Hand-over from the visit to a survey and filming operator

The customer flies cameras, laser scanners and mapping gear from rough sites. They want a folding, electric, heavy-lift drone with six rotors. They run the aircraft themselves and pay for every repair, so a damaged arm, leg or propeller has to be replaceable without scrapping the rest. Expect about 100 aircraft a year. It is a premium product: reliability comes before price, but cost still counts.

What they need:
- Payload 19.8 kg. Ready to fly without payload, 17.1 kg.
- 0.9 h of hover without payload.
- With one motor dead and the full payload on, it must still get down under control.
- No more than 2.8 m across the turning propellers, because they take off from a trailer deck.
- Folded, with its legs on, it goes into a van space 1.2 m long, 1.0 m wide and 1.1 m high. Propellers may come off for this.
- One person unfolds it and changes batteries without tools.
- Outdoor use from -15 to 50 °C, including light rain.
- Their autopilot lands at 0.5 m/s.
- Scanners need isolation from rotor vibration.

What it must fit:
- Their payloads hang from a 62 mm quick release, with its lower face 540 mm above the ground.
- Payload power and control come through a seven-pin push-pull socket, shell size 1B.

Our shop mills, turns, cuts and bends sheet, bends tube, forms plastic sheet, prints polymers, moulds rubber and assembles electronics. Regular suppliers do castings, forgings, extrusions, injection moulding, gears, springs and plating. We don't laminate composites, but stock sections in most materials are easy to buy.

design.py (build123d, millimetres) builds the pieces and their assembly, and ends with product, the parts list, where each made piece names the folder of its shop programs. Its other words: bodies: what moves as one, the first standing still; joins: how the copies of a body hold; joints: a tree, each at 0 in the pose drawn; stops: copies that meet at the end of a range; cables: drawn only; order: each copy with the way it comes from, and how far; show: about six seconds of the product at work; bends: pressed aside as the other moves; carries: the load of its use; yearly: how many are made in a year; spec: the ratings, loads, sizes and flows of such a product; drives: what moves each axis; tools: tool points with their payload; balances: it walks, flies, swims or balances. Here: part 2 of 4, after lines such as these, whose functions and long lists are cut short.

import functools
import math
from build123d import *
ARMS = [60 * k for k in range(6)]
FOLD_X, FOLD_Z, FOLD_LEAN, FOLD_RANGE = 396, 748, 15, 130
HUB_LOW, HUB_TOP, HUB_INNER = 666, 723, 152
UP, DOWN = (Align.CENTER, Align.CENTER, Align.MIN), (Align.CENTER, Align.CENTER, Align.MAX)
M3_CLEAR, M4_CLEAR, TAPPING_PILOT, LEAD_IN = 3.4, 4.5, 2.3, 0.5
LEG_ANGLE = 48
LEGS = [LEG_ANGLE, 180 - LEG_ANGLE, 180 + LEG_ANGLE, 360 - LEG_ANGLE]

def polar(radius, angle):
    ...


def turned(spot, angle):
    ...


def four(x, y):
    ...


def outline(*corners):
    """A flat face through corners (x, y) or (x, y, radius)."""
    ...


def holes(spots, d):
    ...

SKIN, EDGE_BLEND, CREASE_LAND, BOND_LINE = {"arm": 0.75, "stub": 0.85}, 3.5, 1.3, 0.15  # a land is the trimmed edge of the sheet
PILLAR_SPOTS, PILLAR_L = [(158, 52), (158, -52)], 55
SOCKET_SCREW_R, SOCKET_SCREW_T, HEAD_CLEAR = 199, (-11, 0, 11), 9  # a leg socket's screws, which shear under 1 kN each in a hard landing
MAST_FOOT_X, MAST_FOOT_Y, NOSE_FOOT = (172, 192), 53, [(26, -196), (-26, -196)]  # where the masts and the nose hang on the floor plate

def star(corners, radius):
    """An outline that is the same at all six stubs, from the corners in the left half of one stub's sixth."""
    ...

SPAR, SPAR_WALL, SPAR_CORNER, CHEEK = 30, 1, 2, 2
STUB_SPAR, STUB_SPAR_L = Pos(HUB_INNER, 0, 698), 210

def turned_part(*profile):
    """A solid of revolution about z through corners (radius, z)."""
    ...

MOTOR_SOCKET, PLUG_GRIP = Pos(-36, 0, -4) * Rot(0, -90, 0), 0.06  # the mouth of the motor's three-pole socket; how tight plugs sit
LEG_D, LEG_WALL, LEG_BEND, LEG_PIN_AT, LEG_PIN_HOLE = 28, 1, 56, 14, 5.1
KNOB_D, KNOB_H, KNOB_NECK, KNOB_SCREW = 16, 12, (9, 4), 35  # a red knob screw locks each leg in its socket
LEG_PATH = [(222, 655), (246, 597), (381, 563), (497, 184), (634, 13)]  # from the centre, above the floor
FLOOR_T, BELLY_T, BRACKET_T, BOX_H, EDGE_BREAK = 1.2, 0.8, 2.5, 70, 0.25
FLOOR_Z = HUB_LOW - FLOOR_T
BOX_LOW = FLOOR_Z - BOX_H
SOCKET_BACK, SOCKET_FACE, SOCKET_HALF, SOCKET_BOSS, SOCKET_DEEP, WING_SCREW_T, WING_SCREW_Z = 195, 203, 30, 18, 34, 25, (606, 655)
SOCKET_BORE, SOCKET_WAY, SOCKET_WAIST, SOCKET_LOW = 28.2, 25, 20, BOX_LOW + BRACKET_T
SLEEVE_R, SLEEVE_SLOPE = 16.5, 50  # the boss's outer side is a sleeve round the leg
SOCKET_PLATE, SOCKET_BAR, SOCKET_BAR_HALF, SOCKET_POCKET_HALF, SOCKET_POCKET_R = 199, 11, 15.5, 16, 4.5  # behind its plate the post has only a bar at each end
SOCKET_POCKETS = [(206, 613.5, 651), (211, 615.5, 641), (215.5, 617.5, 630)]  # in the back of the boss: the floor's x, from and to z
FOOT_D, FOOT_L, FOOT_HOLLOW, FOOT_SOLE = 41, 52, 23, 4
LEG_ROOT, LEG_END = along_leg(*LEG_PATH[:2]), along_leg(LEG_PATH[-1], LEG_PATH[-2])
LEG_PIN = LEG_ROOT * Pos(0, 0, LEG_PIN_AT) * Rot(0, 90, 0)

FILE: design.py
def make_leg_knob():
    """Its neck stands on z = 0, and its screw points to -z."""
    neck, high = KNOB_NECK
    with BuildPart() as knob:
        add(turned_part((0, -KNOB_SCREW), (2, -KNOB_SCREW), (2.5, 0.6 - KNOB_SCREW), (2.5, 0), (neck / 2, 0), (neck / 2, high), (KNOB_D / 2, high + 1), (KNOB_D / 2, high + KNOB_H, 2), (0, high + KNOB_H)))
        with PolarLocations(KNOB_D / 2 + 1.2, 8):
            Cylinder(2, high + KNOB_H, align=UP, mode=Mode.SUBTRACT)
    return knob.part


def make_foot():
    """A sleeve along z, cut at a slant by the floor; z = 0 is the leg's end."""
    with BuildPart() as foot:
        with Locations((0, 0, FOOT_L)):
            Cone(FOOT_D / 2, FOOT_D / 2 - 1.5, FOOT_L + 40, align=DOWN)
        fillet(foot.edges().filter_by(GeomType.CIRCLE).sort_by(Axis.Z)[-1], 2)
        split(bisect_by=Plane(LEG_END.inverse()))
        Cylinder(LEG_D / 2 + 0.05, FOOT_L, align=UP, mode=Mode.SUBTRACT)
        add(split(Cylinder(FOOT_HOLLOW / 2, FOOT_L, mode=Mode.PRIVATE), Plane(LEG_END.inverse()).offset(FOOT_SOLE), mode=Mode.PRIVATE), mode=Mode.SUBTRACT)
    return foot.part


def socket_back(pocket=None):
    """Seen from behind, in y and z: the two bars, or one of the pockets."""
    with BuildSketch() as back:
        if pocket:
            with Locations((0, (pocket[1] + pocket[2]) / 2)):
                RectangleRounded(2 * SOCKET_POCKET_HALF, pocket[2] - pocket[1], SOCKET_POCKET_R)
        else:
            with Locations((0, SOCKET_LOW + SOCKET_BAR / 2), (0, FLOOR_Z - SOCKET_BAR / 2)):
                Rectangle(2 * SOCKET_BAR_HALF, SOCKET_BAR)
    return back.sketch


def socket_waist():
    """Seen from behind: the plate is narrower between the walls' screws."""
    with BuildSketch() as waist:
        with Locations(*[(way * SOCKET_HALF, sum(WING_SCREW_Z) / 2) for way in (1, -1)]):
            RectangleRounded(2 * (SOCKET_HALF - SOCKET_WAIST), WING_SCREW_Z[1] - WING_SCREW_Z[0] - 10, SOCKET_POCKET_R)
    return waist.sketch


def sleeve_waste():
    """Seen along the leg: what comes off the boss's outer side. Each flank keeps a flat for the knob."""
    ridge, fall = SLEEVE_R / math.cos(math.radians(SLEEVE_SLOPE)), SOCKET_WAIST * math.tan(math.radians(SLEEVE_SLOPE))
    return outline((SOCKET_WAIST, ridge - fall), (0, ridge, SLEEVE_R), (-SOCKET_WAIST, ridge - fall), (-SOCKET_WAIST, SOCKET_HALF), (SOCKET_WAIST, SOCKET_HALF))


def socket_boss():
    """Seen from the side: the boss runs along the leg, and its mouth is square to it."""
    (inner, low), (outer, high) = (((p := (LEG_ROOT * Pos(0, way * SOCKET_BOSS, SOCKET_DEEP)).position).X, p.Z) for way in (-1, 1))
    lean = (LEG_PATH[1][0] - LEG_PATH[0][0]) / (LEG_PATH[0][1] - LEG_PATH[1][1])
    return outline((SOCKET_PLATE, SOCKET_LOW), (SOCKET_FACE, SOCKET_LOW), (SOCKET_FACE, low - (inner - SOCKET_FACE) * lean, 6.5), (outer, high), (outer - (FLOOR_Z - high) * lean, FLOOR_Z), (SOCKET_PLATE, FLOOR_Z))


def make_leg_socket():
    """A corner post of the box, with the leg's bore in a boss on its outer face."""
    with BuildPart() as post:
        with BuildSketch(Plane.YZ.offset(SOCKET_PLATE)):
            with Locations((0, SOCKET_LOW)):
                Rectangle(2 * SOCKET_HALF, FLOOR_Z - SOCKET_LOW, align=(Align.CENTER, Align.MIN))
            add(socket_waist(), mode=Mode.SUBTRACT)
        extrude(amount=SOCKET_FACE - SOCKET_PLATE)
        with BuildSketch(Plane.XZ):
            add(socket_boss())
        extrude(amount=SOCKET_BOSS, both=True)
        extrude(LEG_ROOT * sleeve_waste(), amount=SOCKET_DEEP + 1, both=True, mode=Mode.SUBTRACT)
        extrude(Plane.YZ.offset(SOCKET_BACK) * socket_back(), amount=SOCKET_PLATE - SOCKET_BACK)
        for pocket in SOCKET_POCKETS:
            extrude(Plane.YZ.offset(SOCKET_PLATE) * socket_back(pocket), amount=pocket[0] - SOCKET_PLATE, mode=Mode.SUBTRACT)
        with Locations(LEG_ROOT):
            Cylinder(SOCKET_BORE / 2, SOCKET_DEEP + 1, align=UP, mode=Mode.SUBTRACT)
            Cylinder(SOCKET_WAY / 2, SOCKET_DEEP, align=DOWN, mode=Mode.SUBTRACT)
        with Locations(LEG_PIN):
            Cylinder(5 / 2, 2 * SOCKET_BOSS, mode=Mode.SUBTRACT)
        with Locations(*[(SOCKET_SCREW_R, t, z) for t in SOCKET_SCREW_T for z in (SOCKET_LOW, FLOOR_Z)]):
            Cylinder(4 / 2, 2 * SOCKET_BAR + 2, mode=Mode.SUBTRACT)
        with Locations(*[Pos(SOCKET_FACE, way * WING_SCREW_T, z) * Rot(0, 90, 0) for way in (1, -1) for z in WING_SCREW_Z]):
            Cylinder(3 / 2, 2 * (SOCKET_FACE - SOCKET_BACK), mode=Mode.SUBTRACT)
    return post.part


# ---------------------------------------------------------------- centre: plates and the box under the body
BOX_X, BOX_Y, WALL_T, WALL_BEND, WING_END = 165, 176, 1, 2, 18
CLINCH_HOLE, GROMMET_HOLE, GROMMET_D = 4.2, 10, 14  # for self-clinching nuts M3 and grommets 10 x 7
HOOP_T, HOOP_EDGE = 1.2, [(202, 27), (174, 58), (174, 174 * math.tan(math.radians(30)))]  # it takes the stubs' inward push of 1,500 N each at full thrust
DECK_Z, DECK_T, DECK_APOTHEM = HUB_TOP + HOOP_T, 1.5, 166  # screwed to the pillars, the deck shares that push
DECK_WINDOW, LINER_T, LINER_LAP = [(40, -86, 20), (60, -116, 12), (132, -72, 20), (132, 38, 20), (44, 38, 10), (44, 70, 12)], 0.25, 6  # the window's right half, and the film under it
PILLARS = [turned(spot, a) for a in ARMS for spot in PILLAR_SPOTS]
SOCKET_SCREWS = [turned((SOCKET_SCREW_R, t), a) for a in LEGS for t in SOCKET_SCREW_T]
DRIVER_R, DRIVER_L, DRIVER_W, DRIVER_HOLES, BOARD_T, BOARD_HOLE = 107, 82, 64, [(-6.5, 27.6), (-6.5, -27.6), (36.5, 13.8)], 1.6, 3.2
# A driver stands on three spacers. Under its transistors, a paste that cures in place fills the gap to the floor plate without bending the board
DRIVER_SPACER, SPACER_D, FILLER_FROM, FILLER_W = 2, 6, 6, 51
DRIVER_INLETS, DRIVER_PHASES, DRIVER_SIGNAL, DRIVER_LIGHT = [(-37, 6.5), (-37, -6.5)], [(21.5, 25.3 - 20.5 * k) for k in range(3)], (-36, -19), (35, -6.8)  # where its leads land
POWER_APOTHEM, POWER_T, POWER_SPACER, POWER_SCREWS = 60, 2.4, 6, [polar(62, 30 + 120 * k) for k in range(3)]
POWER_PLUS, POWER_MINUS, POWER_OUTLETS, POWER_SIGNAL = [(-7, -6.5), (-7, 6.5)], [(7, -6.5), (7, 6.5)], [(45, 3.6), (45, -3.6)], (52, -19)  # the last two once for each arm
BUS_HOLE, LEAD_HOLE = 6, 3
POWER_PLUGS = {"throttle": (-2, -43), "5 V A": (22, 22), "5 V B": (22, -20), "radio": (-22, 23), "camera": (-22, -21), "outlets": (-32, 5), "payload": (32, 5), "fan": (-13, -52)}
DRIVER_SCREWS = [turned((DRIVER_R + x, y), a) for a in ARMS for x, y in DRIVER_HOLES]
CARRIER_T, CONTROLLER_PORTS, PORT_DEEP = 16, four(9, 38) + four(9, 28), 4  # the flight controller's sockets
CONTROLLER_SIZE, CONTROLLER_SCREWS, EAR_T, RADIO_SIZE, RADIO_Y, RADIO_SCREWS = (45, 95, 33), [(0, 52), (0, -52)], 2, (46, 66, 16), 125, [(0, 26), (0, -26)]
# A fan on the deck blows air from under the canopy over the drivers, down through the floor and out of the belly's vents: 15 K of rise at their 60 W
FAN_AT, FAN_SIZE, FAN_T, FAN_BORE, FAN_HUB, FAN_HOLES = (0, -126), 60, 15, 57, 29, four(25, 25)
FAN_SCREWS = [(FAN_AT[0] + x, FAN_AT[1] + y) for x, y in FAN_HOLES[::2]]
FLOOR_WAYS, FLOOR_WAY_D, FRONT_WAY, FRONT_WAY_D = [polar(128, a) for a in (30, 150, 210, 330)], 56, (0, -112), 20
FLOOR_WINDOWS, FLOOR_WINDOW_R = [([(76, 0), (-76, 0)], (58, 40)), (four(57, 64), (20, 46))], 8  # lightening windows, which the boards cover
PACK_SIZE, PACK_PITCH = (64, 175, 58), 65
PACK_SPOTS = [((k - 1.5) * PACK_PITCH, 0) for k in range(4)]
PLUG_SPOTS, PLUG_SIZE = [(x, 104) for x in (-92, -56, 56, 92)], (28, 13)  # QS8 sockets
SWITCH_SIZE, SWITCH_Y, SWITCH_SCREWS, DECK_WAY = (76, 44, 15), 100, [(31, 0), (-31, 0)], (0, 145)  # the switch hangs behind the drivers' feeds
FUSE_SIZE, FUSE_SPOTS, FUSE_SCREWS, FUSE_STUD = (54, 22, 14), [(-78, 56), (78, 56)], [(22, 0), (-22, 0)], 15  # a fuse in each string, with studs 30 apart
SWITCH_HOLES, FUSE_HOLES = [(x, SWITCH_Y + y) for x, y in SWITCH_SCREWS], [(x + dx, y + dy) for x, y in FUSE_SPOTS for dx, dy in FUSE_SCREWS]
# The payload hangs from the leg sockets: each has a bracket with two isolators, whose yoke carries a post. The belly plate bears none of it
ISOLATOR_H, ISOLATOR_L, ISOLATOR_BAR, ISOLATOR_APART, YOKE_SIZE, POST_L, POST_SPOT, POST_WAY = 26, 40, 6.5, 21, (14, 3), 50, (112, 112), 20
POSTS = [Pos(x, y) * Rot(0, 0, math.degrees(math.atan2(y, x))) for x, y in four(*POST_SPOT)]
ISOLATORS = [post * Pos(0, way * ISOLATOR_APART) for post in POSTS for way in (1, -1)]
ISOLATOR_SPOTS = [tuple(place.position)[:2] for place in ISOLATORS]
DAMPER_Z = SOCKET_LOW + ISOLATOR_H
WALL_POST_X, WALL_POST_W, WALL_POST_UP, WALL_FOOT_X, WALL_FOOT_H = 100, 7, (16, 61), 91, 10
WALL_POST_Y = BOX_Y - WALL_T - WALL_POST_W / 2
PAYLOAD_T, PAYLOAD_EAR, RELEASE_D, RELEASE_Z, RELEASE_SCREWS = 5, 28, 62, 540, [polar(22, 45 + 90 * k) for k in range(4)]
PAYLOAD_Z = DAMPER_Z - POST_L - PAYLOAD_T
# Two ropes, bolted through the payload plate beside the release, catch a payload that it lets go. Drawn equally taut, each sees 366 N at most in flight, and its M4 stud 42 MPa; a hard landing can ask more than their grips bear
ROPE_D, ROPE_STUD, ROPE_HALF, ROPE_BEND, ROPE_DROP, ROPE_LOOP, ROPE_GRIP = 2, 12, 5.5, 2.5, 100, 45, (18, 8, 10)  # ROPE_HALF is half the loop's width
ROPE_SPOTS = [(0, 39), (0, -39)]
VENT_AT, VENT_SIZE, BELLY_EARS, EAR_D = (147, -40), (14, 90), [(65, -BOX_Y), (-65, -BOX_Y)], 18
BLISTER_SIZE, BLISTER_R, BLISTER_DEEP, BLISTER_SLOPE, BLISTER_T, BLISTER_RIM = (152, 260), 30, 7, 18, 0.8, 7


def box_corners(grow):
    """The box's outline, larger by so much: the rear right corner's two points."""
    reach, (c, s) = SOCKET_FACE + WALL_T + grow, polar(1, LEG_ANGLE)
    x, y = BOX_X + grow, BOX_Y + grow
    return (x, (reach - x * c) / s), ((reach - y * s) / c, y)


def quartered(*corners):
    """An outline that is the same in all four quarters, from the corners of the first."""
    half = [*corners, *[(-c[0], *c[1:]) for c in corners[::-1]]]
    return outline(*half, *[(c[0], -c[1], *c[2:]) for c in half[::-1]])


FLOOR_NUTS, UPPER_NUTS = DRIVER_SCREWS + POWER_SCREWS, NOSE_FOOT + CONTROLLER_SCREWS

MAST_FEET = [(way * x, MAST_FOOT_Y) for way in (1, -1) for x in MAST_FOOT_X]
RADIO_HOLES = [(x, RADIO_Y + y) for x, y in RADIO_SCREWS]
# Two angle ribs are bonded under the floor, beside the flight controller, and end under the pillars' screws. They lift its first mode to 127 Hz, above the blades' 104
RIB_SCREWS = four(*turned(PILLAR_SPOTS[0], 60))
RIB_FLANGE, RIB_WEB_X, RIB_HALF, RIB_WEB, RIB_END_WEB, RIB_FULL = 13, 43, 168, 23, 9, 70  # its web is at full depth to so far from the middle


def make_floor_plate():
    with BuildPart() as plate:
        with BuildSketch():
            add(quartered((208, 60, 8), (BOX_X + 6, 82, 10), (*turned((206, -42), LEG_ANGLE), 10), (*turned((240, -22), LEG_ANGLE), 10), (*turned((240, 22), LEG_ANGLE), 10), (100, BOX_Y + 24, 12), (55, BOX_Y + 30, 20)))
            add(holes(PILLARS + SOCKET_SCREWS, M4_CLEAR), mode=Mode.SUBTRACT)
            add(holes(FLOOR_NUTS + UPPER_NUTS, CLINCH_HOLE), mode=Mode.SUBTRACT)
            add(holes(RADIO_HOLES + MAST_FEET, M3_CLEAR), mode=Mode.SUBTRACT)
            add(holes(FLOOR_WAYS, FLOOR_WAY_D), mode=Mode.SUBTRACT)
            add(holes([FRONT_WAY], FRONT_WAY_D), mode=Mode.SUBTRACT)
            for spots, size in FLOOR_WINDOWS:
                with Locations(*spots):
                    RectangleRounded(*size, FLOOR_WINDOW_R, mode=Mode.SUBTRACT)
        extrude(amount=FLOOR_T)
        chamfer(plate.faces().sort_by(Axis.Z)[0].outer_wire().edges(), EDGE_BREAK)
    return plate.part


def rib_web():
    """A floor rib's web: x along the rib, y from the floor's underside."""
    return outline((-RIB_HALF, 0), (-RIB_HALF, -RIB_END_WEB, 3), (-RIB_FULL, -RIB_WEB), (RIB_FULL, -RIB_WEB), (RIB_HALF, -RIB_END_WEB, 3), (RIB_HALF, 0))


def make_floor_rib():
    """The right one; its flange hangs from z = 0"""
    with BuildPart() as rib:
        with BuildSketch(Plane.XZ):
            add(bent_strip([(RIB_WEB_X, -RIB_WEB), (RIB_WEB_X, 0), (RIB_WEB_X - RIB_FLANGE, 0)], WALL_T, WALL_BEND))
        extrude(amount=RIB_HALF, both=True)
        extrude(Plane.YZ * rib_web(), amount=RIB_WEB_X, both=True, mode=Mode.INTERSECT)
        with Locations(*[(x, y) for x, y in RIB_SCREWS if x > 0]):
            Hole(M4_CLEAR / 2)
    return rib.part


def plug_windows():
    with BuildSketch() as windows:
        with Locations(*PLUG_SPOTS):
            RectangleRounded(PLUG_SIZE[0] + 0.2, PLUG_SIZE[1] + 0.2, 1.1)
    return windows.sketch


def make_top_hoop():
    with BuildPart() as hoop:
        with BuildSketch():
            add(star(HOOP_EDGE, 12))
            add(outline(*[(*polar((HUB_INNER - 1) / math.cos(math.radians(30)), a + 30), 12) for a in ARMS]), mode=Mode.SUBTRACT)
            add(holes(PILLARS, M4_CLEAR), mode=Mode.SUBTRACT)
        extrude(amount=HOOP_T)
    return hoop.part


def deck_window():
    return outline(*DECK_WINDOW, *[(-x, y, radius) for x, y, radius in DECK_WINDOW[::-1]])


def make_deck_liner():
    """A film, bonded under the deck's window. With the deck it roofs the boards against rain; only the fan, whose frame is a dam, opens into their room"""
    with BuildPart() as liner:
        with BuildSketch():
            add(deck_window())
            offset(amount=LINER_LAP)
        extrude(amount=LINER_T)
    return liner.part


def make_deck_plate():
    """A frame round one window; it is whole at the fan, the switch, the fuses and the sockets"""
    with BuildPart() as plate:
        with BuildSketch() as deck:
            RegularPolygon(DECK_APOTHEM, 6, major_radius=False, rotation=30)
            fillet(deck.vertices(), 12)
            add(deck_window(), mode=Mode.SUBTRACT)
            add(holes([FAN_AT], FAN_BORE), mode=Mode.SUBTRACT)
            add(plug_windows(), mode=Mode.SUBTRACT)
            add(holes(PILLARS + FAN_SCREWS, M4_CLEAR), mode=Mode.SUBTRACT)
            add(holes(SWITCH_HOLES + FUSE_HOLES, M3_CLEAR), mode=Mode.SUBTRACT)
            add(holes([DECK_WAY], GROMMET_HOLE), mode=Mode.SUBTRACT)
        extrude(amount=DECK_T)
    return plate.part


def make_belly_plate():
    with BuildPart() as plate:
        with BuildSketch():
            add(quartered(*[(*corner, 6) for corner in box_corners(1)]))
            add(holes(BELLY_EARS, EAR_D))
            RectangleRounded(*BLISTER_SIZE, BLISTER_R, mode=Mode.SUBTRACT)
            with Locations(VENT_AT, (-VENT_AT[0], VENT_AT[1])):
                RectangleRounded(*VENT_SIZE, 3, mode=Mode.SUBTRACT)
            add(holes(SOCKET_SCREWS + ISOLATOR_SPOTS, M4_CLEAR), mode=Mode.SUBTRACT)
            add(holes(four(WALL_FOOT_X, WALL_POST_Y), M3_CLEAR), mode=Mode.SUBTRACT)
            add(holes(four(*POST_SPOT), POST_WAY), mode=Mode.SUBTRACT)
        extrude(amount=BELLY_T)
        under, top = plate.faces().filter_by(Plane.XY).sort_by(Axis.Z)
        open_edges = [top.outer_wire(), *[wire for wire in under.wires() if wire.length > 3 * POST_WAY]]
        chamfer([edge for wire in open_edges for edge in wire.edges()], EDGE_BREAK)
    return plate.part


def blister_body(wall=0):
    """The blister as a solid that hangs from z = 0, or the room inside so thick a wall."""
    lean = 90 - BLISTER_SLOPE
    with BuildPart() as dish:
        with BuildSketch(Plane.XY.offset(wall)):
            RectangleRounded(*BLISTER_SIZE, BLISTER_R)
            offset(amount=-LEAD_IN - wall * math.tan(math.radians(BLISTER_SLOPE / 2)))
        extrude(amount=-BLISTER_DEEP, taper=lean)
        fillet(dish.faces().sort_by(Axis.Z)[0].edges(), 20 - wall)
    return dish.part


def make_belly_blister():
    """Its rim lies on the belly plate, at z = 0."""
    with BuildPart() as blister:
        Box(*[side + 2 * BLISTER_RIM for side in BLISTER_SIZE], BLISTER_T, align=UP)
        add(blister_body())
        add(blister_body(BLISTER_T), mode=Mode.SUBTRACT)
    return blister.part


def make_isolator_bracket():
    """Lies under the rear right leg socket; at 3 g it bears 150 MPa"""
    at_socket = lambda r, t, radius: (*turned((r, t), LEG_ANGLE), radius)
    at_post = lambda r, t, radius: (*tuple((POSTS[0] * Pos(r, t)).position)[:2], radius)
    reach, wide = ISOLATOR_L / 2, ISOLATOR_APART + 5.5
    with BuildPart() as bracket:
        with BuildSketch():
            add(outline(at_socket(SOCKET_FACE, -22, 2), at_socket(SOCKET_FACE, 22, 2), at_post(reach, wide, 5), at_post(-reach / 2, wide, 4), at_post(-reach / 2, POST_WAY / 2 + 4, 3),
                        at_post(POST_WAY / 2 + 1, POST_WAY / 2 + 1, 9), at_post(POST_WAY / 2 + 1, -POST_WAY / 2 - 1, 9), at_post(-reach / 2, -POST_WAY / 2 - 4, 3), at_post(-reach / 2, -wide, 4), at_post(reach, -wide, 5)))
            add(holes(SOCKET_SCREWS[:len(SOCKET_SCREW_T)] + ISOLATOR_SPOTS[:2], M4_CLEAR), mode=Mode.SUBTRACT)
        extrude(amount=BRACKET_T)
    return bracket.part


def make_isolator_yoke():
    with BuildPart() as yoke:
        with BuildSketch():
            SlotCenterToCenter(2 * ISOLATOR_APART, YOKE_SIZE[0], rotation=90)
            add(holes([(0, k * ISOLATOR_APART) for k in (-1, 0, 1)], M4_CLEAR), mode=Mode.SUBTRACT)
        extrude(amount=YOKE_SIZE[1])
    return yoke.part


def make_wall_post():
    """Ties a wall to the belly plate; its foot points to -x"""
    half, foot, top = WALL_POST_W / 2, WALL_FOOT_X - WALL_POST_X, WALL_POST_UP[1] + 5
    with BuildPart() as post:
        with BuildSketch(Plane.XZ):
            add(outline((half, 0), (half, top, 2), (-half, top, 2), (-half, WALL_FOOT_H, 2), (foot - half, WALL_FOOT_H, 2), (foot - half, 0)))
            add(holes([(0, up) for up in WALL_POST_UP], TAPPING_PILOT), mode=Mode.SUBTRACT)
        extrude(amount=half, both=True)
        with Locations((foot, 0)):
            Cylinder(TAPPING_PILOT / 2, WALL_FOOT_H, align=UP, mode=Mode.SUBTRACT)
    return post.part


def make_payload_plate():
    x, y = POST_SPOT
    with BuildPart() as plate:
        with BuildSketch():
            add(quartered((46, 6, 8), (x + 16, y - 4, 8), (x + 16, y + PAYLOAD_EAR, 14), (x - 14, y + PAYLOAD_EAR, 14), (x - 14, y + 6, 8), (6, 46, 8)))
            with PolarLocations(0, 4, 45):
                add(outline((34, -7, 2), (44, -22, 2), (44, 22, 2), (34, 7, 2)), mode=Mode.SUBTRACT)
                add(outline((49, -21, 2), (84, -16, 2), (49, 16, 2)), mode=Mode.SUBTRACT)
                add(outline((52, 21, 2), (88, -12, 2), (88, 16, 2)), mode=Mode.SUBTRACT)
                add(outline((93, -15.5, 2), (146, -9, 2), (146, 9, 2), (93, 15.5, 2)), mode=Mode.SUBTRACT)
            Circle(12, mode=Mode.SUBTRACT)
            add(holes(four(x, y) + RELEASE_SCREWS + ROPE_SPOTS, M4_CLEAR), mode=Mode.SUBTRACT)
        extrude(amount=PAYLOAD_T)
    return plate.part


def make_isolator():
    """Two clamp bars and four loops of stainless rope."""
    bars = [(0, 0, ISOLATOR_BAR / 2), (0, 0, ISOLATOR_H - ISOLATOR_BAR / 2)]
    with BuildPart() as isolator:
        with Locations(*bars):
            Box(ISOLATOR_L, 9, ISOLATOR_BAR)
        with Locations(*[Pos(x, 0, ISOLATOR_H / 2) * Rot(0, 90, 0) for x in (-16, -8, 8, 16)]):
            Torus((ISOLATOR_H - ISOLATOR_BAR) / 2, 1.5)
        with Locations(*bars):
            Cylinder(4 / 2, ISOLATOR_BAR, mode=Mode.SUBTRACT)
    return isolator.part


def make_payload_release():
    high, r = PAYLOAD_Z - RELEASE_Z, RELEASE_D / 2
    with BuildPart() as release:
        add(turned_part((12, 0), (r, 0), (r, -9), (r - 2, -9), (r - 2, -12), (r + 1, -12), (r + 1, -high, 1.5), (r - 6, -high), (r - 6, -14), (12, -14)))
        with Locations((r + 3, 0, -19)):
            Box(10, 22, 8)
        with Locations((0, 0, -4.5)), PolarLocations(r, 8, 22.5), Locations(Rot(0, 90, 0)):  # the heads of its collar's screws
            Cylinder(2.5, 3)
        with Locations(*RELEASE_SCREWS):
            Cylinder(4 / 2, 9, align=DOWN, mode=Mode.SUBTRACT)
    return release.part


def make_payload_rope():
    """Its stud's shoulder lies under the payload plate, at z = 0. Its grip opens, so that the loop can go round the payload's frame."""
    r, low = ROPE_D / 2, -ROPE_DROP - ROPE_LOOP
    with BuildPart() as rope:
        with BuildLine(Plane.XZ) as path:
            FilletPolyline((-ROPE_HALF, -ROPE_DROP), (-ROPE_HALF, low), (ROPE_HALF, low), (ROPE_HALF, -ROPE_DROP), radius=ROPE_BEND)
        with BuildSketch(Plane((-ROPE_HALF, 0, -ROPE_DROP), z_dir=(0, 0, -1))):
            Circle(r)
        sweep(path=path.line)
        with Locations((0, 0, -ROPE_DROP)):
            Box(*ROPE_GRIP)
        add(turned_part((0, -ROPE_DROP), (r, -ROPE_DROP), (r, -20), (2.5, -20), (2.5, -2), (3.5, -2), (3.5, 0), (2, 0), (2, ROPE_STUD - 0.5), (1.5, ROPE_STUD), (0, ROPE_STUD)))
    return rope.part


# Walls are drawn lying on their outer face: x along them, y up from the belly, z inward. Each is known by the way it faces.
WALLS = {"right": 0, "rear": 90, "left": 180, "front": 270}
PANEL_Y, PANEL_UP, COVER_SIZE, COVER_SCREW, OUTLET_SIZE, OUTLET_PITCH, PAYLOAD_SOCKET_D = -35, 28, (104, 44, 13), 44, (11, 6), 20, 12  # XT30 outlets; push-pull socket, shell 1B
PORT_SIZE, PORT_UP, AERIAL_X, AERIAL_UP, SMA_D = (48, 16), 14, 73, 16, 6.35
PORT_CASE, PORT_SCREWS, CAP_AWAY = (72, 20, 12), [(32, 0), (-32, 0)], 30  # the flight controller's USB socket lies behind the cap, which pulls off
NOSE_SCREWS, CAMERA_WAY = [(x, up) for x in (-27, 27) for up in (46, 60)], (0, 52)
MAST_T, MAST_SCREW_Z, MAST_TAP_DEEP, MAST_FOOT_DEEP, MAST_WAY = 5, 632, 11, 9, (66, 44)
MAST_Y, CLEAT_Y = MAST_FOOT_Y - MAST_T / 2, MAST_FOOT_Y - MAST_T
REAR_SCREWS, RECEIVER_SIZE = [(-17, 40), (17, 40)], (46, 22, 10)
GASKET_T, COVER_GAP, COVER_BOSS_D, CAP_GRIP = 1.5, 1, 6.5, 0.4  # a cover's bosses leave its foam squeezed by a third; the port's cap is oversize


def wall_place(name):
    return Rot(0, 0, WALLS[name]) * Location(Plane((BOX_X if name in ("right", "left") else BOX_Y, 0, BOX_LOW), x_dir=(0, -1, 0), z_dir=(-1, 0, 0)))


def wall_sizes(name):
    """Half the length between the corners, the wings' angle, and from a corner to the wing's screws and to its end."""
    side, corner = name in ("right", "left"), box_corners(0)[name in ("front", "rear")]
    across = abs(turned(corner, -LEG_ANGLE)[1])
    return corner[side], LEG_ANGLE if side else 90 - LEG_ANGLE, across - WING_SCREW_T, across - WING_END


def wall_nuts(name):
    way = {"right": -1, "left": 1}.get(name)
    return [(way * PANEL_Y + k * COVER_SCREW, PANEL_UP) for k in (1, -1)] if way else []


def wall_openings(name):
    way = -1 if name == "right" else 1
    with BuildSketch() as openings:
        if name in ("front", "rear"):
            add(holes([(side * WALL_POST_X, up) for side in (1, -1) for up in WALL_POST_UP], M3_CLEAR))
        if name == "front":
            add(holes(NOSE_SCREWS + [(x, PORT_UP) for x, _ in PORT_SCREWS], M3_CLEAR))
            add(holes([CAMERA_WAY], GROMMET_HOLE))
            with Locations((0, PORT_UP)):
                RectangleRounded(*PORT_SIZE, 3)
        elif name == "rear":
            add(holes([(-AERIAL_X, AERIAL_UP), (AERIAL_X, AERIAL_UP)], SMA_D + 0.15))
            add(holes(REAR_SCREWS, M3_CLEAR))
        else:
            add(holes([(way * CLEAT_Y, MAST_SCREW_Z - BOX_LOW)], M3_CLEAR))
            add(holes([(way * MAST_WAY[0], MAST_WAY[1])], GROMMET_HOLE))
            add(holes(wall_nuts(name), CLINCH_HOLE))
            if name == "right":
                add(holes([(way * PANEL_Y, PANEL_UP)], PAYLOAD_SOCKET_D + 0.1))
            else:
                with Locations((way * PANEL_Y, PANEL_UP)), GridLocations(OUTLET_PITCH, 0, 3, 1):
                    RectangleRounded(OUTLET_SIZE[0] + 0.2, OUTLET_SIZE[1] + 0.2, 1.1)
    return openings.sketch


def bent_strip(corners, thickness, radius):
    """The section of a strip through corners of its outer face; it bends to the left."""
    ways = [(Vector(*b) - Vector(*a)).normalized() for a, b in zip(corners, corners[1:])]
    lefts = [Vector(-w.Y, w.X) for w in (ways[0], *ways, ways[-1])]
    inner = [tuple(Vector(*c) + (a + b) * (thickness / (1 + a.dot(b))))[:2] for c, a, b in zip(corners, lefts, lefts[1:])]
    return outline(corners[0], *[(*c, radius + thickness) for c in corners[1:-1]], corners[-1], inner[-1], *[(*c, radius) for c in inner[-2:0:-1]], inner[0])


def wall(name):
    half, angle, screw, wing = wall_sizes(name)
    out, up = polar(wing, angle)
    with BuildPart() as sheet:
        with BuildSketch(Plane.XZ):
            add(bent_strip([(-half - out, up), (-half, 0), (half, 0), (half + out, up)], WALL_T, WALL_BEND))
        extrude(amount=-BOX_H)
        with BuildSketch():
            add(wall_openings(name))
        extrude(amount=WALL_T, mode=Mode.SUBTRACT)
        with Locations(*[Pos(way * half, z - BOX_LOW) * Rot(0, -way * angle, 0) * Pos(way * screw, 0) for way in (1, -1) for z in WING_SCREW_Z]):
            Cylinder(M3_CLEAR / 2, 4 * WALL_T, mode=Mode.SUBTRACT)
    return sheet.part


def make_front_wall():
    return wall("front")


def make_rear_wall():
    return wall("rear")


def make_left_wall():
    return wall("left")


def make_right_wall():
    return wall("right")


def make_panel_cover():
    """Stands on z = 0 over a panel's sockets."""
    long, wide, high = COVER_SIZE
    with BuildPart() as cover:
        with BuildSketch():
            RectangleRounded(long, wide, 7)
        extrude(amount=3)
        with BuildSketch():
            RectangleRounded(long - 28, wide, 7)
        extrude(amount=high, taper=8)
        with BuildSketch():
            RectangleRounded(long - 34, wide - 6, 4)
        extrude(amount=high - 1.6, taper=4, mode=Mode.SUBTRACT)
        with GridLocations(2 * COVER_SCREW, 0, 2, 1):
            Cylinder(COVER_BOSS_D / 2, COVER_GAP, align=DOWN)
            Hole(M3_CLEAR / 2)
    return cover.part


def make_cover_gasket():
    long, wide, _ = COVER_SIZE
    with BuildPart() as gasket:
        with BuildSketch():
            RectangleRounded(long, wide, 7)
            RectangleRounded(long - 34, wide - 8, 4, mode=Mode.SUBTRACT)
            add(holes([(COVER_SCREW, 0), (-COVER_SCREW, 0)], COVER_BOSS_D + 1), mode=Mode.SUBTRACT)
        extrude(amount=GASKET_T)
    return gasket.part


def flanged(size, deep, flange, high, corner=1):
    """A panel part: its body goes deep into a window below z = 0, its flange stands on the panel."""
    with BuildPart() as part:
        with BuildSketch():
            RectangleRounded(*size, corner)
        extrude(amount=-deep)
        with BuildSketch():
            RectangleRounded(size[0] + 2 * flange, size[1] + 2 * flange, corner + flange / 2)
        extrude(amount=high)
    return part.part


def make_outlet():
    with BuildPart() as outlet:
        add(flanged(OUTLET_SIZE, 11, 2, 4))
        with Locations((2.5, 0, 4), (-2.5, 0, 4)):
            Cylinder(1, 7, align=DOWN, mode=Mode.SUBTRACT)
    return outlet.part


def make_payload_socket():
    r = PAYLOAD_SOCKET_D / 2
    return turned_part((0, -18), (r, -18), (r, 0), (r + 1, 0), (r + 1, 1.5), (4.5, 1.5), (4.5, -8), (0, -8))


def make_rod_antenna():
    """The bulkhead's thread points to -z; the rod hangs from its elbow along -y."""
    with BuildPart() as aerial:
        Cylinder(SMA_D / 2, 8, align=DOWN)
        Cylinder(5, 20, align=UP)
        with Locations(Pos(0, 0, 14) * Rot(90, 0, 0)):
            add(turned_part((0, -6), (4.5, -6), (4.5, 30), (8.5, 36), (8.5, 178, 7), (0, 178)))
    return aerial.part


# ---------------------------------------------------------------- satellite antennas, drawn for the right side in the x-z plane
GNSS_X, GNSS_Y, GNSS_D, GNSS_Z, GNSS_H, GNSS_SCREWS, DISH_T = 278, 4, 96, 846, 24, [(20, 0), (-20, 0)], 4
MAST_X, MAST_HALF, BRACKET_TOP, MAST_LOW, MAST_JOINT_Z, MAST_PITCH = 266, 16, 742, 720, 728, 16
BLADE_T, BLADE_BEND, BLADE_KNEE, BLADE_LEAN, BLADE_L, BLADE_WINDOW, BLADE_SCREW = 3, 4, 752, 50, 132, (14, 12, 106), 122  # it leans forward from its knee; its window's width, start and end
BLADE_BACK = MAST_Y + MAST_T + BLADE_T
BLADE = Pos(0, BLADE_BACK, BLADE_KNEE) * Rot(90 + BLADE_LEAN, 0, 0)  # on the leaning part's back: y runs up along it, z into it
MAST_JOINT, MAST_TOP_SCREWS = ([(x + way * MAST_PITCH / 2, y) for way in (-1, 1)] for x, y in ((MAST_X, MAST_JOINT_Z), (GNSS_X, BLADE_SCREW)))
MAST_IN, MAST_OUT = MAST_X - MAST_HALF, MAST_X + MAST_HALF
CLEAT_X, CLEAT_Z, CLEAT_EDGE = 190, (628, 645), 5  # two screws hold each bracket to a cleat on the box's wall
CLEAT_SCREWS = [(CLEAT_X, z) for z in CLEAT_Z]


def make_mast_bracket():
    with BuildPart() as bracket:
        with BuildSketch():
            add(outline((BOX_X, 652), (CLEAT_X - CLEAT_EDGE, 652, 4), (CLEAT_X - CLEAT_EDGE, 621, 4), (198, 620, 10), (243, 631, 14), (MAST_OUT, 678, 14), (MAST_OUT, BRACKET_TOP, 4), (MAST_IN, BRACKET_TOP, 4), (MAST_IN, 690, 14), (223.5, FLOOR_Z, 10), (BOX_X, FLOOR_Z)))
            add(outline((198, 631, 3), (235, 640, 5), (264, 675, 3), (255, 682, 3), (226, 651, 6), (198, 651, 3)), mode=Mode.SUBTRACT)
            add(holes(CLEAT_SCREWS, M3_CLEAR), mode=Mode.SUBTRACT)
            add(holes(MAST_JOINT, 3), mode=Mode.SUBTRACT)
        extrude(amount=MAST_T)
        with Locations(*[Pos(x, FLOOR_Z, MAST_T / 2) * Rot(90, 0, 0) for x in MAST_FOOT_X]):
            Cylinder(3 / 2, MAST_FOOT_DEEP, align=UP, mode=Mode.SUBTRACT)
    return bracket.part


def make_mast_cleat():
    low, high, out = CLEAT_Z[0] - CLEAT_EDGE, CLEAT_Z[1] + CLEAT_EDGE, CLEAT_X + CLEAT_EDGE
    with BuildPart() as cleat:
        with BuildSketch():
            add(outline((BOX_X, MAST_SCREW_Z - CLEAT_EDGE), (CLEAT_X - CLEAT_EDGE, low), (out, low, 4), (out, high, 4), (CLEAT_X - CLEAT_EDGE, high, 4), (BOX_X, MAST_SCREW_Z + CLEAT_EDGE)))
            add(holes(CLEAT_SCREWS, 3), mode=Mode.SUBTRACT)
        extrude(amount=MAST_T)
        with Locations(Pos(BOX_X, MAST_SCREW_Z, MAST_T / 2) * Rot(0, 90, 0)):
            Cylinder(3 / 2, MAST_TAP_DEEP, align=UP, mode=Mode.SUBTRACT)
    return cleat.part


def blade_face(way):
    """A mast's leaning part, from its knee: it runs out to the antenna's x, and has a long window."""
    wide, start, end = BLADE_WINDOW
    edge = lambda along, across, radius=0: (way * (MAST_X + (GNSS_X - MAST_X) * min(max((along - start) / (end - start), 0), 1) + across), along, radius)
    with BuildSketch() as face:
        add(outline(*[edge(along, side * MAST_HALF, radius) for side in (1, -1) for along, radius in ((0, 0), (start, 20), (end, 20), (BLADE_L, 3))[::side]]))
        add(outline(*[edge(along, side * wide / 2, 3) for side in (1, -1) for along in (start, end)[::side]]), mode=Mode.SUBTRACT)
        add(holes([(way * x, along) for x, along in MAST_TOP_SCREWS], M3_CLEAR), mode=Mode.SUBTRACT)
    return face.sketch


def mast(way):
    """The right (1) or left (-1) one: a foot behind the bracket, and a blade that leans forward over the stub."""
    straight = BLADE_WINDOW[1] / 2
    with BuildPart() as strip:
        with BuildSketch(Plane.YZ.offset(way * MAST_X)):
            add(bent_strip([(BLADE_BACK, MAST_LOW), (BLADE_BACK, BLADE_KNEE), tuple((BLADE * Pos(0, straight)).position)[1:]], BLADE_T, BLADE_BEND))
        extrude(amount=MAST_HALF, both=True)
        with BuildSketch(Plane(BLADE)):
            add(blade_face(way))
            Rectangle(2 * FOLD_X, 2 * straight, mode=Mode.SUBTRACT)
        extrude(amount=BLADE_T)
        with Locations(*[Pos(way * x, BLADE_BACK, z) * Rot(90, 0, 0) for x, z in MAST_JOINT]):
            Cylinder(M3_CLEAR / 2, 2 * BLADE_T, mode=Mode.SUBTRACT)
    return strip.part


def make_right_mast():
    return mast(1)


def make_left_mast():
    return mast(-1)


def make_antenna_cradle():
    """A dish under the antenna, with a wedge on the mast's back and a lug up the antenna's front; its origin is under the antenna's middle."""
    on_blade, front = Pos(-GNSS_X, -GNSS_Y, -GNSS_Z) * BLADE, -GNSS_D / 2 - 4
    low, high = (tuple((on_blade * Pos(0, along)).position)[1:] for along in (BLADE_SCREW - 9, BLADE_L + 1))
    with BuildPart() as cradle:
        add(turned_part((0, 0), (34, 0), (34, -1.2), (26, -DISH_T), (0, -DISH_T)))
        with BuildSketch(Plane.YZ):
            add(outline((-20, 0), (front + 3.7, 0), (front + 3.7, 16), (front, 13), (front, high[1]), high, low, (-20, -DISH_T - 6)))
        extrude(amount=MAST_HALF, both=True)
        with Locations(*[(way * (MAST_HALF + 1), front + 3, 2) for way in (1, -1)]):  # a bead at each edge of the lug
            Cylinder(3, 20)
        Cylinder(GNSS_D / 2 + 0.3, GNSS_H, align=UP, mode=Mode.SUBTRACT)
        with BuildSketch():  # hollow under the antenna
            Circle(19)
            add(holes([*GNSS_SCREWS, (0, 0)], 10), mode=Mode.SUBTRACT)
        extrude(amount=-2.4, mode=Mode.SUBTRACT)
        with Locations(*GNSS_SCREWS):
            Hole(M3_CLEAR / 2)
        Hole(3)
        with Locations(*[on_blade * Pos(spot) for spot in MAST_TOP_SCREWS]):
            Cylinder(TAPPING_PILOT / 2, 12, align=DOWN, mode=Mode.SUBTRACT)
    return cradle.part


def make_gnss_antenna():
    r = GNSS_D / 2
    with BuildPart() as antenna:
        add(turned_part((0, 0), (r - 2, 0), (r, 2), (r, GNSS_H - 6, 2), (r - 7, GNSS_H - 3), (r - 10, GNSS_H, 3), (0, GNSS_H)))
        with BuildSketch(Plane.XY.offset(GNSS_H - 6)):  # its top runs out in a point toward the nose
            add(outline((0, -r, 2), (19, 17 - r), (-19, 17 - r)))
        extrude(amount=6, taper=15)
        with Locations(*GNSS_SCREWS):
            Cylinder(3 / 2, 8, align=UP, mode=Mode.SUBTRACT)
    return antenna.part


# ---------------------------------------------------------------- boards and avionics
def make_driver_board():
    with BuildPart() as board:
        with BuildSketch():
            RectangleRounded(DRIVER_L, DRIVER_W, 3)
            add(holes(DRIVER_HOLES, BOARD_HOLE), mode=Mode.SUBTRACT)
        extrude(amount=BOARD_T)
        with Locations(*DRIVER_INLETS, *DRIVER_PHASES):
            Hole(LEAD_HOLE / 2)
    return board.part


def make_gap_filler():
    with BuildPart() as filler:
        with BuildSketch():
            with Locations((FILLER_FROM, DRIVER_PHASES[1][1])):
                RectangleRounded(DRIVER_L / 2 - FILLER_FROM - 2, FILLER_W, 4, align=(Align.MIN, Align.CENTER))
            with Locations(DRIVER_HOLES[2]):
                SlotCenterPoint((SPACER_D, 0), (0, 0), SPACER_D + 1, mode=Mode.SUBTRACT)
        extrude(amount=DRIVER_SPACER)
    return filler.part


def make_power_board():
    with BuildPart() as board:
        with BuildSketch() as face:
            RegularPolygon(POWER_APOTHEM, 6, major_radius=False, rotation=30)
            fillet(face.vertices(), 6)
            add(holes(POWER_SCREWS, BOARD_HOLE), mode=Mode.SUBTRACT)
            add(holes(POWER_PLUS + POWER_MINUS, BUS_HOLE), mode=Mode.SUBTRACT)
        extrude(amount=POWER_T)
    return board.part


def module(size, screws):
    """A cased unit that hangs from z = 0 by M3 screws."""
    with BuildPart() as case:
        with BuildSketch():
            RectangleRounded(*size[:2], 4)
        extrude(amount=-size[2])
        with Locations(*screws):
            Cylinder(3 / 2, 8, align=DOWN, mode=Mode.SUBTRACT)
    return case.part


def make_flight_controller():
    wide, long, high = CONTROLLER_SIZE
    with BuildPart() as controller:
        with BuildSketch():
            RectangleRounded(wide, long, 4)
        extrude(amount=-CARRIER_T)
        with BuildSketch():  # an ear at each end, so that it is screwed on from below
            SlotCenterPoint((0, 0), CONTROLLER_SCREWS[0], 10)
            add(holes(CONTROLLER_SCREWS, M3_CLEAR), mode=Mode.SUBTRACT)
        extrude(amount=-EAR_T)
        Box(38, 38, high, align=DOWN)
        with Locations(*[(x, y, -CARRIER_T) for x, y in CONTROLLER_PORTS]):
            Box(12, 5, PORT_DEEP, align=UP, mode=Mode.SUBTRACT)
    return controller.part


def make_service_socket():
    """Hangs from z = 0; its well takes the port's cap."""
    with BuildPart() as case:
        add(module(PORT_CASE, PORT_SCREWS))
        with BuildSketch():
            RectangleRounded(PORT_SIZE[0] + 1, PORT_SIZE[1] + 1, 3)
        extrude(amount=-4, mode=Mode.SUBTRACT)
        with BuildSketch():
            SlotOverall(8.4, 2.6)
        extrude(amount=-10, mode=Mode.SUBTRACT)
    return case.part


def make_fan():
    with BuildPart() as fan:
        with BuildSketch():
            RectangleRounded(FAN_SIZE, FAN_SIZE, 4)
            Circle(FAN_BORE / 2, mode=Mode.SUBTRACT)
            add(holes(FAN_HOLES, 4.3), mode=Mode.SUBTRACT)
        extrude(amount=FAN_T)
        Cylinder(FAN_HUB / 2, FAN_T - 0.5, align=UP)
        with PolarLocations((FAN_HUB + FAN_BORE) / 4, 3):
            Box((FAN_BORE - FAN_HUB) / 2 + 2, 3, 2, align=UP)
        with PolarLocations((FAN_HUB + FAN_BORE) / 4 - 1.8, 7), Locations(Pos(0, 0, 0.56 * FAN_T) * Rot(40, 0, 0)):
            Box((FAN_BORE - FAN_HUB) / 2, 14, 1)
    return fan.part


# The phase leads part in the mouth of the stub's spar, in a plug that passes through the spars and the pivot pin
PHASE_PLUG_D, PHASE_PLUG_L, PHASE_NOSE, PHASE_PITCH, CLIP_L, CLIP_WALL = 14.5, 16, (11, 7), 3.6, 10, 1.2
PHASE_JOINT = STUB_SPAR * Pos(24, 0, SPAR_WALL - SPAR / 2 + 2 * CLIP_WALL + PHASE_PLUG_D / 2) * Rot(0, 90, 0)


def make_phase_socket():
    with BuildPart() as socket:
        Cylinder(PHASE_PLUG_D / 2, PHASE_PLUG_L, align=DOWN)
        Cylinder(PHASE_NOSE[0] / 2, PHASE_NOSE[1] + 0.5, align=DOWN, mode=Mode.SUBTRACT)
    return socket.part


def make_phase_plug():
    with BuildPart() as plug:
        Cylinder(PHASE_PLUG_D / 2, PHASE_PLUG_L, align=UP)
        Cylinder(PHASE_NOSE[0] / 2 + PLUG_GRIP / 2, PHASE_NOSE[1], align=DOWN)
    return plug.part

# The tip light's lead parts in a small plug on the driver board, so that an arm comes off without soldering
LIGHT_PLUG, LIGHT_NOSE, LIGHT_SOCKET_H, LIGHT_PLUG_H = (5.8, 7.6), (4.2, 6), 7, 3
LIGHT_JOINT = Pos(DRIVER_R + DRIVER_LIGHT[0], DRIVER_LIGHT[1], HUB_LOW + DRIVER_SPACER + BOARD_T)


def make_light_socket():
    """Stands on the driver board, at z = 0."""
    with BuildPart() as socket:
        Box(*LIGHT_PLUG, LIGHT_SOCKET_H, align=UP)
        with Locations((0, 0, LIGHT_SOCKET_H)):
            Box(*LIGHT_NOSE, 5.5, align=DOWN, mode=Mode.SUBTRACT)
    return socket.part


def make_light_plug():
    """Its shoulder lies on the socket, at z = 0."""
    with BuildPart() as plug:
        Box(*LIGHT_PLUG, LIGHT_PLUG_H, align=UP)
        Box(*[side + PLUG_GRIP for side in LIGHT_NOSE], 5, align=DOWN)
    return plug.part


def make_plug_clip():
    """A sprung ring on an adhesive foot, open toward -x."""
    foot = PHASE_PLUG_D / 2 + 2 * CLIP_WALL
    with BuildPart() as clip:
        with BuildSketch():
            Circle(PHASE_PLUG_D / 2 + CLIP_WALL)
            with Locations((foot, 0)):
                Rectangle(CLIP_WALL, 20, align=(Align.MAX, Align.CENTER))
                Rectangle(2 * CLIP_WALL, 6, align=(Align.MAX, Align.CENTER))
            Circle(PHASE_PLUG_D / 2 - 0.02, mode=Mode.SUBTRACT)
            Rectangle(foot, PHASE_PLUG_D - 1.4, align=(Align.MAX, Align.CENTER), mode=Mode.SUBTRACT)
        extrude(amount=CLIP_L)
    return clip.part


# ---------------------------------------------------------------- battery rack
PACK_PAD, PACK_PAD_Y = 4, (76, -6, -76)  # foam strips under the packs
RACK_HALF, RACK_END, RACK_T, RACK_SIDE, RACK_Z = 93, 165, WALL_T, 18, DECK_Z + DECK_T
RACK_SCREWS = four(*PILLAR_SPOTS[0])
LIP_W, LIP_H, LIP_WINDOW, LIP_PAD = 70, 16, (154, 76), (11, 66, 2)  # a lip, lanced from the window at each end and faced with foam, keeps the outer packs from sliding sideways
LIP_X = (3 * PACK_PITCH + PACK_SIZE[0]) / 2 + LIP_PAD[2] + RACK_T
LIP_ROOT = LIP_X - RACK_T - WALL_BEND
STRAP_W, STRAP_T, STRAP_SLOT, STRAP_SLOT_UP = 20, 1.5, (23, 4), 10


def rack_openings():
    with BuildSketch() as openings:
        with Locations(*PACK_SPOTS), Locations((0, 35), (0, -41)):
            RectangleRounded(54, 62, 10)
        with PolarLocations(LIP_ROOT, 2):
            Rectangle(LIP_WINDOW[0] - LIP_ROOT, LIP_WINDOW[1], align=(Align.MIN, Align.CENTER))
        add(holes(RACK_SCREWS, M4_CLEAR))
    return openings.sketch


def make_battery_rack():
    with BuildPart() as rack:
        with BuildSketch(Plane.YZ):
            add(bent_strip([(-RACK_HALF, RACK_SIDE), (-RACK_HALF, 0), (RACK_HALF, 0), (RACK_HALF, RACK_SIDE)], RACK_T, WALL_BEND))
        extrude(amount=RACK_END, both=True)
        extrude(rack_openings(), amount=RACK_T, mode=Mode.SUBTRACT)
        with BuildSketch(Plane.XZ):
            lip = bent_strip([(LIP_ROOT - 1, 0), (LIP_X, 0), (LIP_X, LIP_H)], RACK_T, WALL_BEND)
            add([lip, lip.mirror(Plane.YZ)])
        extrude(amount=LIP_W / 2, both=True)
        with BuildSketch(Plane.XZ):
            with Locations(*[(x, STRAP_SLOT_UP) for x, _ in PACK_SPOTS]):
                RectangleRounded(*STRAP_SLOT, 1)
        extrude(amount=RACK_HALF, both=True, mode=Mode.SUBTRACT)
    return rack.part


def make_battery_pad():
    with BuildPart() as pad:
        with BuildSketch():
            RectangleRounded(4 * PACK_PITCH - 6, 12, 3)
        extrude(amount=PACK_PAD)
    return pad.part


def make_lip_pad():
    with BuildPart() as pad:
        with BuildSketch():
            RectangleRounded(*LIP_PAD[:2], 2)
        extrude(amount=LIP_PAD[2])
    return pad.part


def make_battery_pack():
    with BuildPart() as pack:
        Box(*PACK_SIZE, align=UP)
        fillet(pack.edges().filter_by(Axis.X), 4)
    return pack.part


def make_battery_strap():
    """Runs along a pack and out through the rack's slots, where its ends are doubled back."""
    side, top, slot = PACK_SIZE[1] / 2 + STRAP_T, RACK_T + PACK_PAD + PACK_SIZE[2] + STRAP_T, STRAP_SLOT_UP + STRAP_SLOT[1] / 2
    with BuildPart() as strap:
        with BuildSketch(Plane.YZ):
            add(bent_strip([(side, slot - STRAP_T), (side, top), (-side, top), (-side, slot - STRAP_T)], STRAP_T, 4))
            for way in (1, -1):
                add(outline(*[(way * x, z) for x, z in ((side - 1, slot - STRAP_T), (RACK_HALF + STRAP_T, slot - STRAP_T), (RACK_HALF + STRAP_T, slot + 12), (RACK_HALF, slot + 12), (RACK_HALF, slot), (side - 1, slot))]))
        extrude(amount=STRAP_W / 2, both=True)
    return strap.part


def make_battery_socket():
    with BuildPart() as socket:
        add(flanged(PLUG_SIZE, 14, 2.5, 6))
        with Locations((0, 0, 6)):
            Box(PLUG_SIZE[0] - 3, PLUG_SIZE[1] - 3, 12, align=DOWN, mode=Mode.SUBTRACT)
    return socket.part


def make_battery_plug():
    with BuildPart() as plug:
        Box(*PLUG_SIZE, 16, align=UP)
        Box(PLUG_SIZE[0] - 3 + PLUG_GRIP, PLUG_SIZE[1] - 3 + PLUG_GRIP, 10, align=DOWN)
    return plug.part


# ---------------------------------------------------------------- canopy
CANOPY_WALL, CANOPY_BASE, CANOPY_RIM, CANOPY_TOP, RECESS_DEEP = 0.7, 700, 707, 887, 6  # it is formed down to its base, and trimmed at its rim
# From nose to tail, the corners of a net that the skin rounds off: the middle (y, z), the panel's edge and the shoulder's edge (x, y, z), the base (x, y), the blister's height, the creases' blend
CANOPY_ROWS = [
    ((-306, CANOPY_BASE), (79, -302, CANOPY_BASE), (126, -250, CANOPY_BASE), (202, -131), 0, 4),
    ((-296, 742), (84, -289, 742), (163, -186, 762), (203, -115), 0, 4),
    ((-279, 780), (93, -271, 780), (169, -166, 785), (205, -104), 0, 4),
    ((-250, 826), (104, -238, 824), (167, -136, 836), (206, -92), 0, 4),
    ((-205, 872), (116, -190, 868), (165, -112, 857), (205, -72), 6, 4),
    ((-150, CANOPY_TOP), (116, -135, 882), (165, -60, 857), (200, -40), 35, 4),
    ((72, CANOPY_TOP), (115, 70, 882), (165, 45, 857), (200, 36), 35, 4),
    ((170, CANOPY_TOP), (111, 150, 881), (162, 112, 856), (205, 76), 0, 6),
    ((214, 848), (109, 198, 845), (164, 152, 826), (206, 100), 0, 10),
    ((229, 790), (112, 216, 790), (170, 174, 780), (204, 114), 0, 14),
    ((238, CANOPY_BASE), (118, 226, CANOPY_BASE), (179, 187, CANOPY_BASE), (201, 128), 0, 8),
]
BLISTER_FROM, BLISTER_KNEE = 0.36, 0.78  # shares of the way from the shoulder down to the base
RECESS_LIP, RECESS_FLARE, RECESS_EDGE = 864, 2, [(58, -215), (56, -150), (58, -40), (60, 240)]
TAIL_CUT_HALF, TAIL_CUT_Z = 152, 786
NOTCH_TOP, NOTCH_R, NOTCH_HALF = HUB_TOP + 3, 10, [106, 72, 72, 106, 58, 58]  # the rim rises over each stub
CANOPY_PIVOT, CANOPY_SWING, KNUCKLE_R, KNUCKLE_HALF, CHEEK_T = (-288, 718), 82, 7, 20, 12  # open, it leans 15 degrees past its balance
# Two friction hinges of 1.3 N m hold it wherever it is let go, and open in a wind of 8 m/s; each has a flat on its barrel and on its shaft
BARREL_D, BARREL_FLAT, SPINDLE_D, SPINDLE_FLAT, SPINDLE_L, HINGE_GAP, HINGE_GLUE = 8, 3.3, 5, 1.8, 16, 0.3, 0.1
CANOPY_SCREWS, SMALL_INSERT = [(x, z) for x in (-37, 37) for z in (744, 757)], (4, 3, 4)  # outside, thread and length
# Two ribs are bonded under the nose and the roof, and to the leaf's horns. They carry the hinges' torque to the fin, which gives 10 mm before they turn; the skin bears 8 MPa
HORN_X, CANOPY_RIB_T, HORN_EDGE = 18, 2, [(-282, 730), (-264, 748), (-246, 790), (-246, 808), (-300, 808)]  # the horns' inner faces; a horn is as thick as a rib
CANOPY_RIB_EDGE = [(-256, 769), (-228, 816, 60), (-180, 850, 80), (-110, 861, 200), (88, 876)]
FIN_Y, FIN_Z, FIN_STEM, FIN_HOLE, FORK_T, ROOF_GAP = 108, CANOPY_TOP - RECESS_DEEP, 10, 10.5, 6, 5.9  # stem and fork
FORK_Z, FORK_HALF, FORK_FRONT, FORK_END, FORK_RAMP = FIN_Z - CANOPY_WALL - ROOF_GAP - FORK_T, 16, FIN_Y - 10, FIN_Y + 26, 1.5
ROOF_PAD = (9, 26, 8)  # foam on the fork, squeezed by a good quarter, lifts the shut canopy against the lock's pin
FIN_PIN, FIN_PIN_L, FIN_DETENT, FIN_TURN = 3, 20, 0.5, 90  # locked, the pin lies in a groove under the fork; a block ends its quarter turn both ways


def canopy_net(wall):
    """The net's corners, row by row from the left side to the right; with a wall, moved in by so much."""
    net = []
    for middle, panel, shoulder, base, blister, blend in CANOPY_ROWS:
        panel, shoulder, base, out = Vector(panel), Vector(shoulder), Vector(*base, CANOPY_BASE), Vector(blister, 0)
        near = lambda corner, other: corner + (other - corner).normalized() * 2 * blend
        eave, flank = near(panel, Vector(0, *middle)), shoulder + (base - shoulder) * BLISTER_FROM
        crown = (Vector(0, *middle) * 4 - Vector(0, eave.Y, eave.Z)) / 3
        right = [eave, panel, near(panel, shoulder), near(shoulder, panel), shoulder, near(shoulder, flank), flank, shoulder + (base - shoulder) * BLISTER_KNEE + out, base + out]
        net.append([*[Vector(-p.X, p.Y, p.Z) for p in right[::-1]], crown, *right])

    def moved(k, i):
        facets = [(k + dk, i + di, dk * di) for dk in (1, -1) for di in (1, -1) if 0 <= k + dk < len(net) and 0 <= i + di < len(net[k])]
        normals = [(net[m][n] - net[k][i]).cross(net[k][n] - net[m][i]).normalized() * hand for m, n, hand in facets]
        x, y, z = sum(normals, Vector())
        way = Vector(x, y, z * (len(facets) == 4))
        return net[k][i] + way * (wall * len(normals) / sum(way.dot(normal) for normal in normals))
    return [[moved(k, i) for i in range(len(row))] for k, row in enumerate(net)]


def rounded(corners):
    """The control points of the parabolas that round each inner corner, from the middle of one side to the middle of the next."""
    ends = [corners[0], *[(a + b) / 2 for a, b in zip(corners[1:], corners[2:-1])], corners[-1]]
    return list(zip(ends, corners[1:], ends[1:]))


@functools.cache
def canopy_body(wall=0):
    """The canopy as a solid, with the shallow recess in its roof; with a wall, its inside."""
    strips = [[rounded(line) for line in zip(*strip)] for strip in zip(*map(rounded, canopy_net(wall)))]
    skin = Shell([Face.make_bezier_surface(patch) for strip in strips for patch in zip(*strip)])
    base = Wire([edge for edge in skin.edges() if (edge @ 0.5).Z < CANOPY_BASE + 0.001])
    dome = Solid(Shell([*skin.faces(), Face(base)]))
    with BuildPart() as recess:
        for rise in (0, 30):
            with BuildSketch(Plane.XY.offset(RECESS_LIP + rise - wall)):
                right = [(x + RECESS_FLARE * rise + wall / 4, y) for x, y in RECESS_EDGE]
                Polygon(*right, *[(-x, y) for x, y in right[::-1]], align=None)
        loft(ruled=True)
        add(dome.moved(Pos(0, 0, -RECESS_DEEP)), mode=Mode.SUBTRACT)
    return dome - recess.part


@functools.cache
def canopy_screw_places():
    """Frames on the nose's outer skin, with z pointing out of it."""
    hits = [min(canopy_body().find_intersection_points(Axis((x, -400, z), (0, 1, 0))), key=lambda hit: hit[0].Y) for x, z in CANOPY_SCREWS]
    return [Location(Plane(spot, z_dir=normal)) for spot, normal in hits]


def make_canopy():
    with BuildPart() as canopy:
        add(canopy_body())
        add(canopy_body(CANOPY_WALL), mode=Mode.SUBTRACT)
        split(bisect_by=Plane.XY.offset(CANOPY_RIM))
        for angle, half in zip(ARMS, NOTCH_HALF):
            with BuildSketch(Plane.YZ.rotated((0, 0, angle)).offset(HUB_INNER)):
                with Locations((0, NOTCH_TOP)):
                    RectangleRounded(2 * half, 6 * NOTCH_R, NOTCH_R, align=(Align.CENTER, Align.MAX))
            extrude(amount=FOLD_X, mode=Mode.SUBTRACT)
        with Locations((0, 150, TAIL_CUT_Z)):
            Box(2 * TAIL_CUT_HALF, 150, 100, align=(Align.CENTER, Align.MIN, Align.MAX), mode=Mode.SUBTRACT)
        with Locations((0, FIN_Y, FIN_Z)):
            Cylinder(FIN_HOLE / 2, 10, mode=Mode.SUBTRACT)
        with Locations(*canopy_screw_places()):
            Cylinder(M3_CLEAR / 2, 10, mode=Mode.SUBTRACT)
    return canopy.part


def about_pivot(radius, angle, across=0):
    """A point (y, z) near the canopy's pivot."""
    y, z = turned((radius, across), angle)
    return (CANOPY_PIVOT[0] + y, CANOPY_PIVOT[1] + z)


FINGER_ANGLE, FINGER_L, FINGER_HALF = -115, 17, 3.5  # the leaf's finger meets the bracket when the canopy is open


def flatted(d, flat, start, end, grow=0.0):
    """A round bar along z with a flat toward -y."""
    with BuildPart() as bar:
        with BuildSketch(Plane.XY.offset(start)):
            Circle(d / 2 + grow)
            with Locations((0, -flat - grow)):
                Rectangle(2 * d, d, align=(Align.CENTER, Align.MAX), mode=Mode.SUBTRACT)
        extrude(amount=end - start)
    return bar.part


CANOPY_HINGES = [Location(Plane((way * (KNUCKLE_HALF + HINGE_GAP), *CANOPY_PIVOT), x_dir=(0, way, 0), z_dir=(way, 0, 0))) for way in (1, -1)]  # z points into each cheek


def make_hinge_barrel():
    with BuildPart() as barrel:
        add(flatted(BARREL_D, BARREL_FLAT, 0, CHEEK_T))
        Cylinder(SPINDLE_D / 2 + 0.015, CHEEK_T - 1.5, align=UP, mode=Mode.SUBTRACT)
    return barrel.part


def make_hinge_spindle():
    with BuildPart() as spindle:
        with Locations((0, 0, -SPINDLE_L)):
            Cylinder(SPINDLE_D / 2, SPINDLE_L + CHEEK_T - 1.55, align=UP)
        with Locations((0, -SPINDLE_FLAT)):
            Box(SPINDLE_D, SPINDLE_D, SPINDLE_L, align=(Align.CENTER, Align.MAX, Align.MAX), mode=Mode.SUBTRACT)
    return spindle.part


def make_canopy_leaf():
    with BuildPart() as leaf:
        with BuildSketch(Plane.YZ):
            add(outline((-300, 738), (-284, 735), (-274, 762), (-292, 767)))
        extrude(amount=45, both=True)
        with BuildSketch(Plane.YZ):
            add(outline(about_pivot(KNUCKLE_R, 180), about_pivot(KNUCKLE_R, 0), (-282, 740), (-292, 740)))
        extrude(amount=KNUCKLE_HALF, both=True)
        with BuildSketch(Plane.YZ):  # thinned between its screws
            add(outline((-286, 744), (-270, 738), (-270, 770), (-281, 770)))
        extrude(amount=31, both=True, mode=Mode.SUBTRACT)
        with BuildSketch(Plane.YZ.offset(HORN_X), Plane.YZ.offset(-HORN_X - CANOPY_RIB_T)):
            add(outline(CANOPY_PIVOT, *HORN_EDGE, (-300, 740)))
        extrude(amount=CANOPY_RIB_T)
        add(canopy_body(CANOPY_WALL), mode=Mode.INTERSECT)
        with BuildSketch(Plane.YZ):
            with Locations(CANOPY_PIVOT):
                Circle(KNUCKLE_R)
                Rectangle(FINGER_L, 2 * FINGER_HALF, rotation=FINGER_ANGLE, align=(Align.MIN, Align.CENTER))
        extrude(amount=KNUCKLE_HALF, both=True)
        with Locations(CANOPY_HINGES[0]):
            add(flatted(SPINDLE_D, SPINDLE_FLAT, -2 * (KNUCKLE_HALF + HINGE_GAP), 0, HINGE_GLUE), mode=Mode.SUBTRACT)
        with Locations(*canopy_screw_places()):
            Cylinder(SMALL_INSERT[0] / 2, 30, mode=Mode.SUBTRACT)
    return leaf.part


def make_canopy_rib():
    """Lies flat: its x and y are the product's y and z"""
    (_, low), (end, _), side = CANOPY_RIB_EDGE[0], CANOPY_RIB_EDGE[-1], Plane.YZ.offset(HORN_X)
    inside = side.to_local_coords(section(canopy_body(CANOPY_WALL), side)).moved(Pos(BOND_LINE, -BOND_LINE))
    with BuildPart() as rib:
        with BuildSketch():
            add(outline(*CANOPY_RIB_EDGE, (end, CANOPY_TOP), (-300, CANOPY_TOP), (-300, low)))
            add(inside, mode=Mode.INTERSECT)
        extrude(amount=CANOPY_RIB_T)
    return rib.part


# The nose bracket reaches from the front wall to the camera's arch, and carries the canopy's pivot
ARCH_FRONT, ARCH_BACK, ARCH_TOP, ARCH_T, ARCH_HALF, BEAM_X = -298, -226, 689, 5, 49, 36
CAMERA_AT, CAMERA_SIZE, CAMERA_TILT, ARCH_LIP = (0, -268, 624), 34, (-20, 90), 7
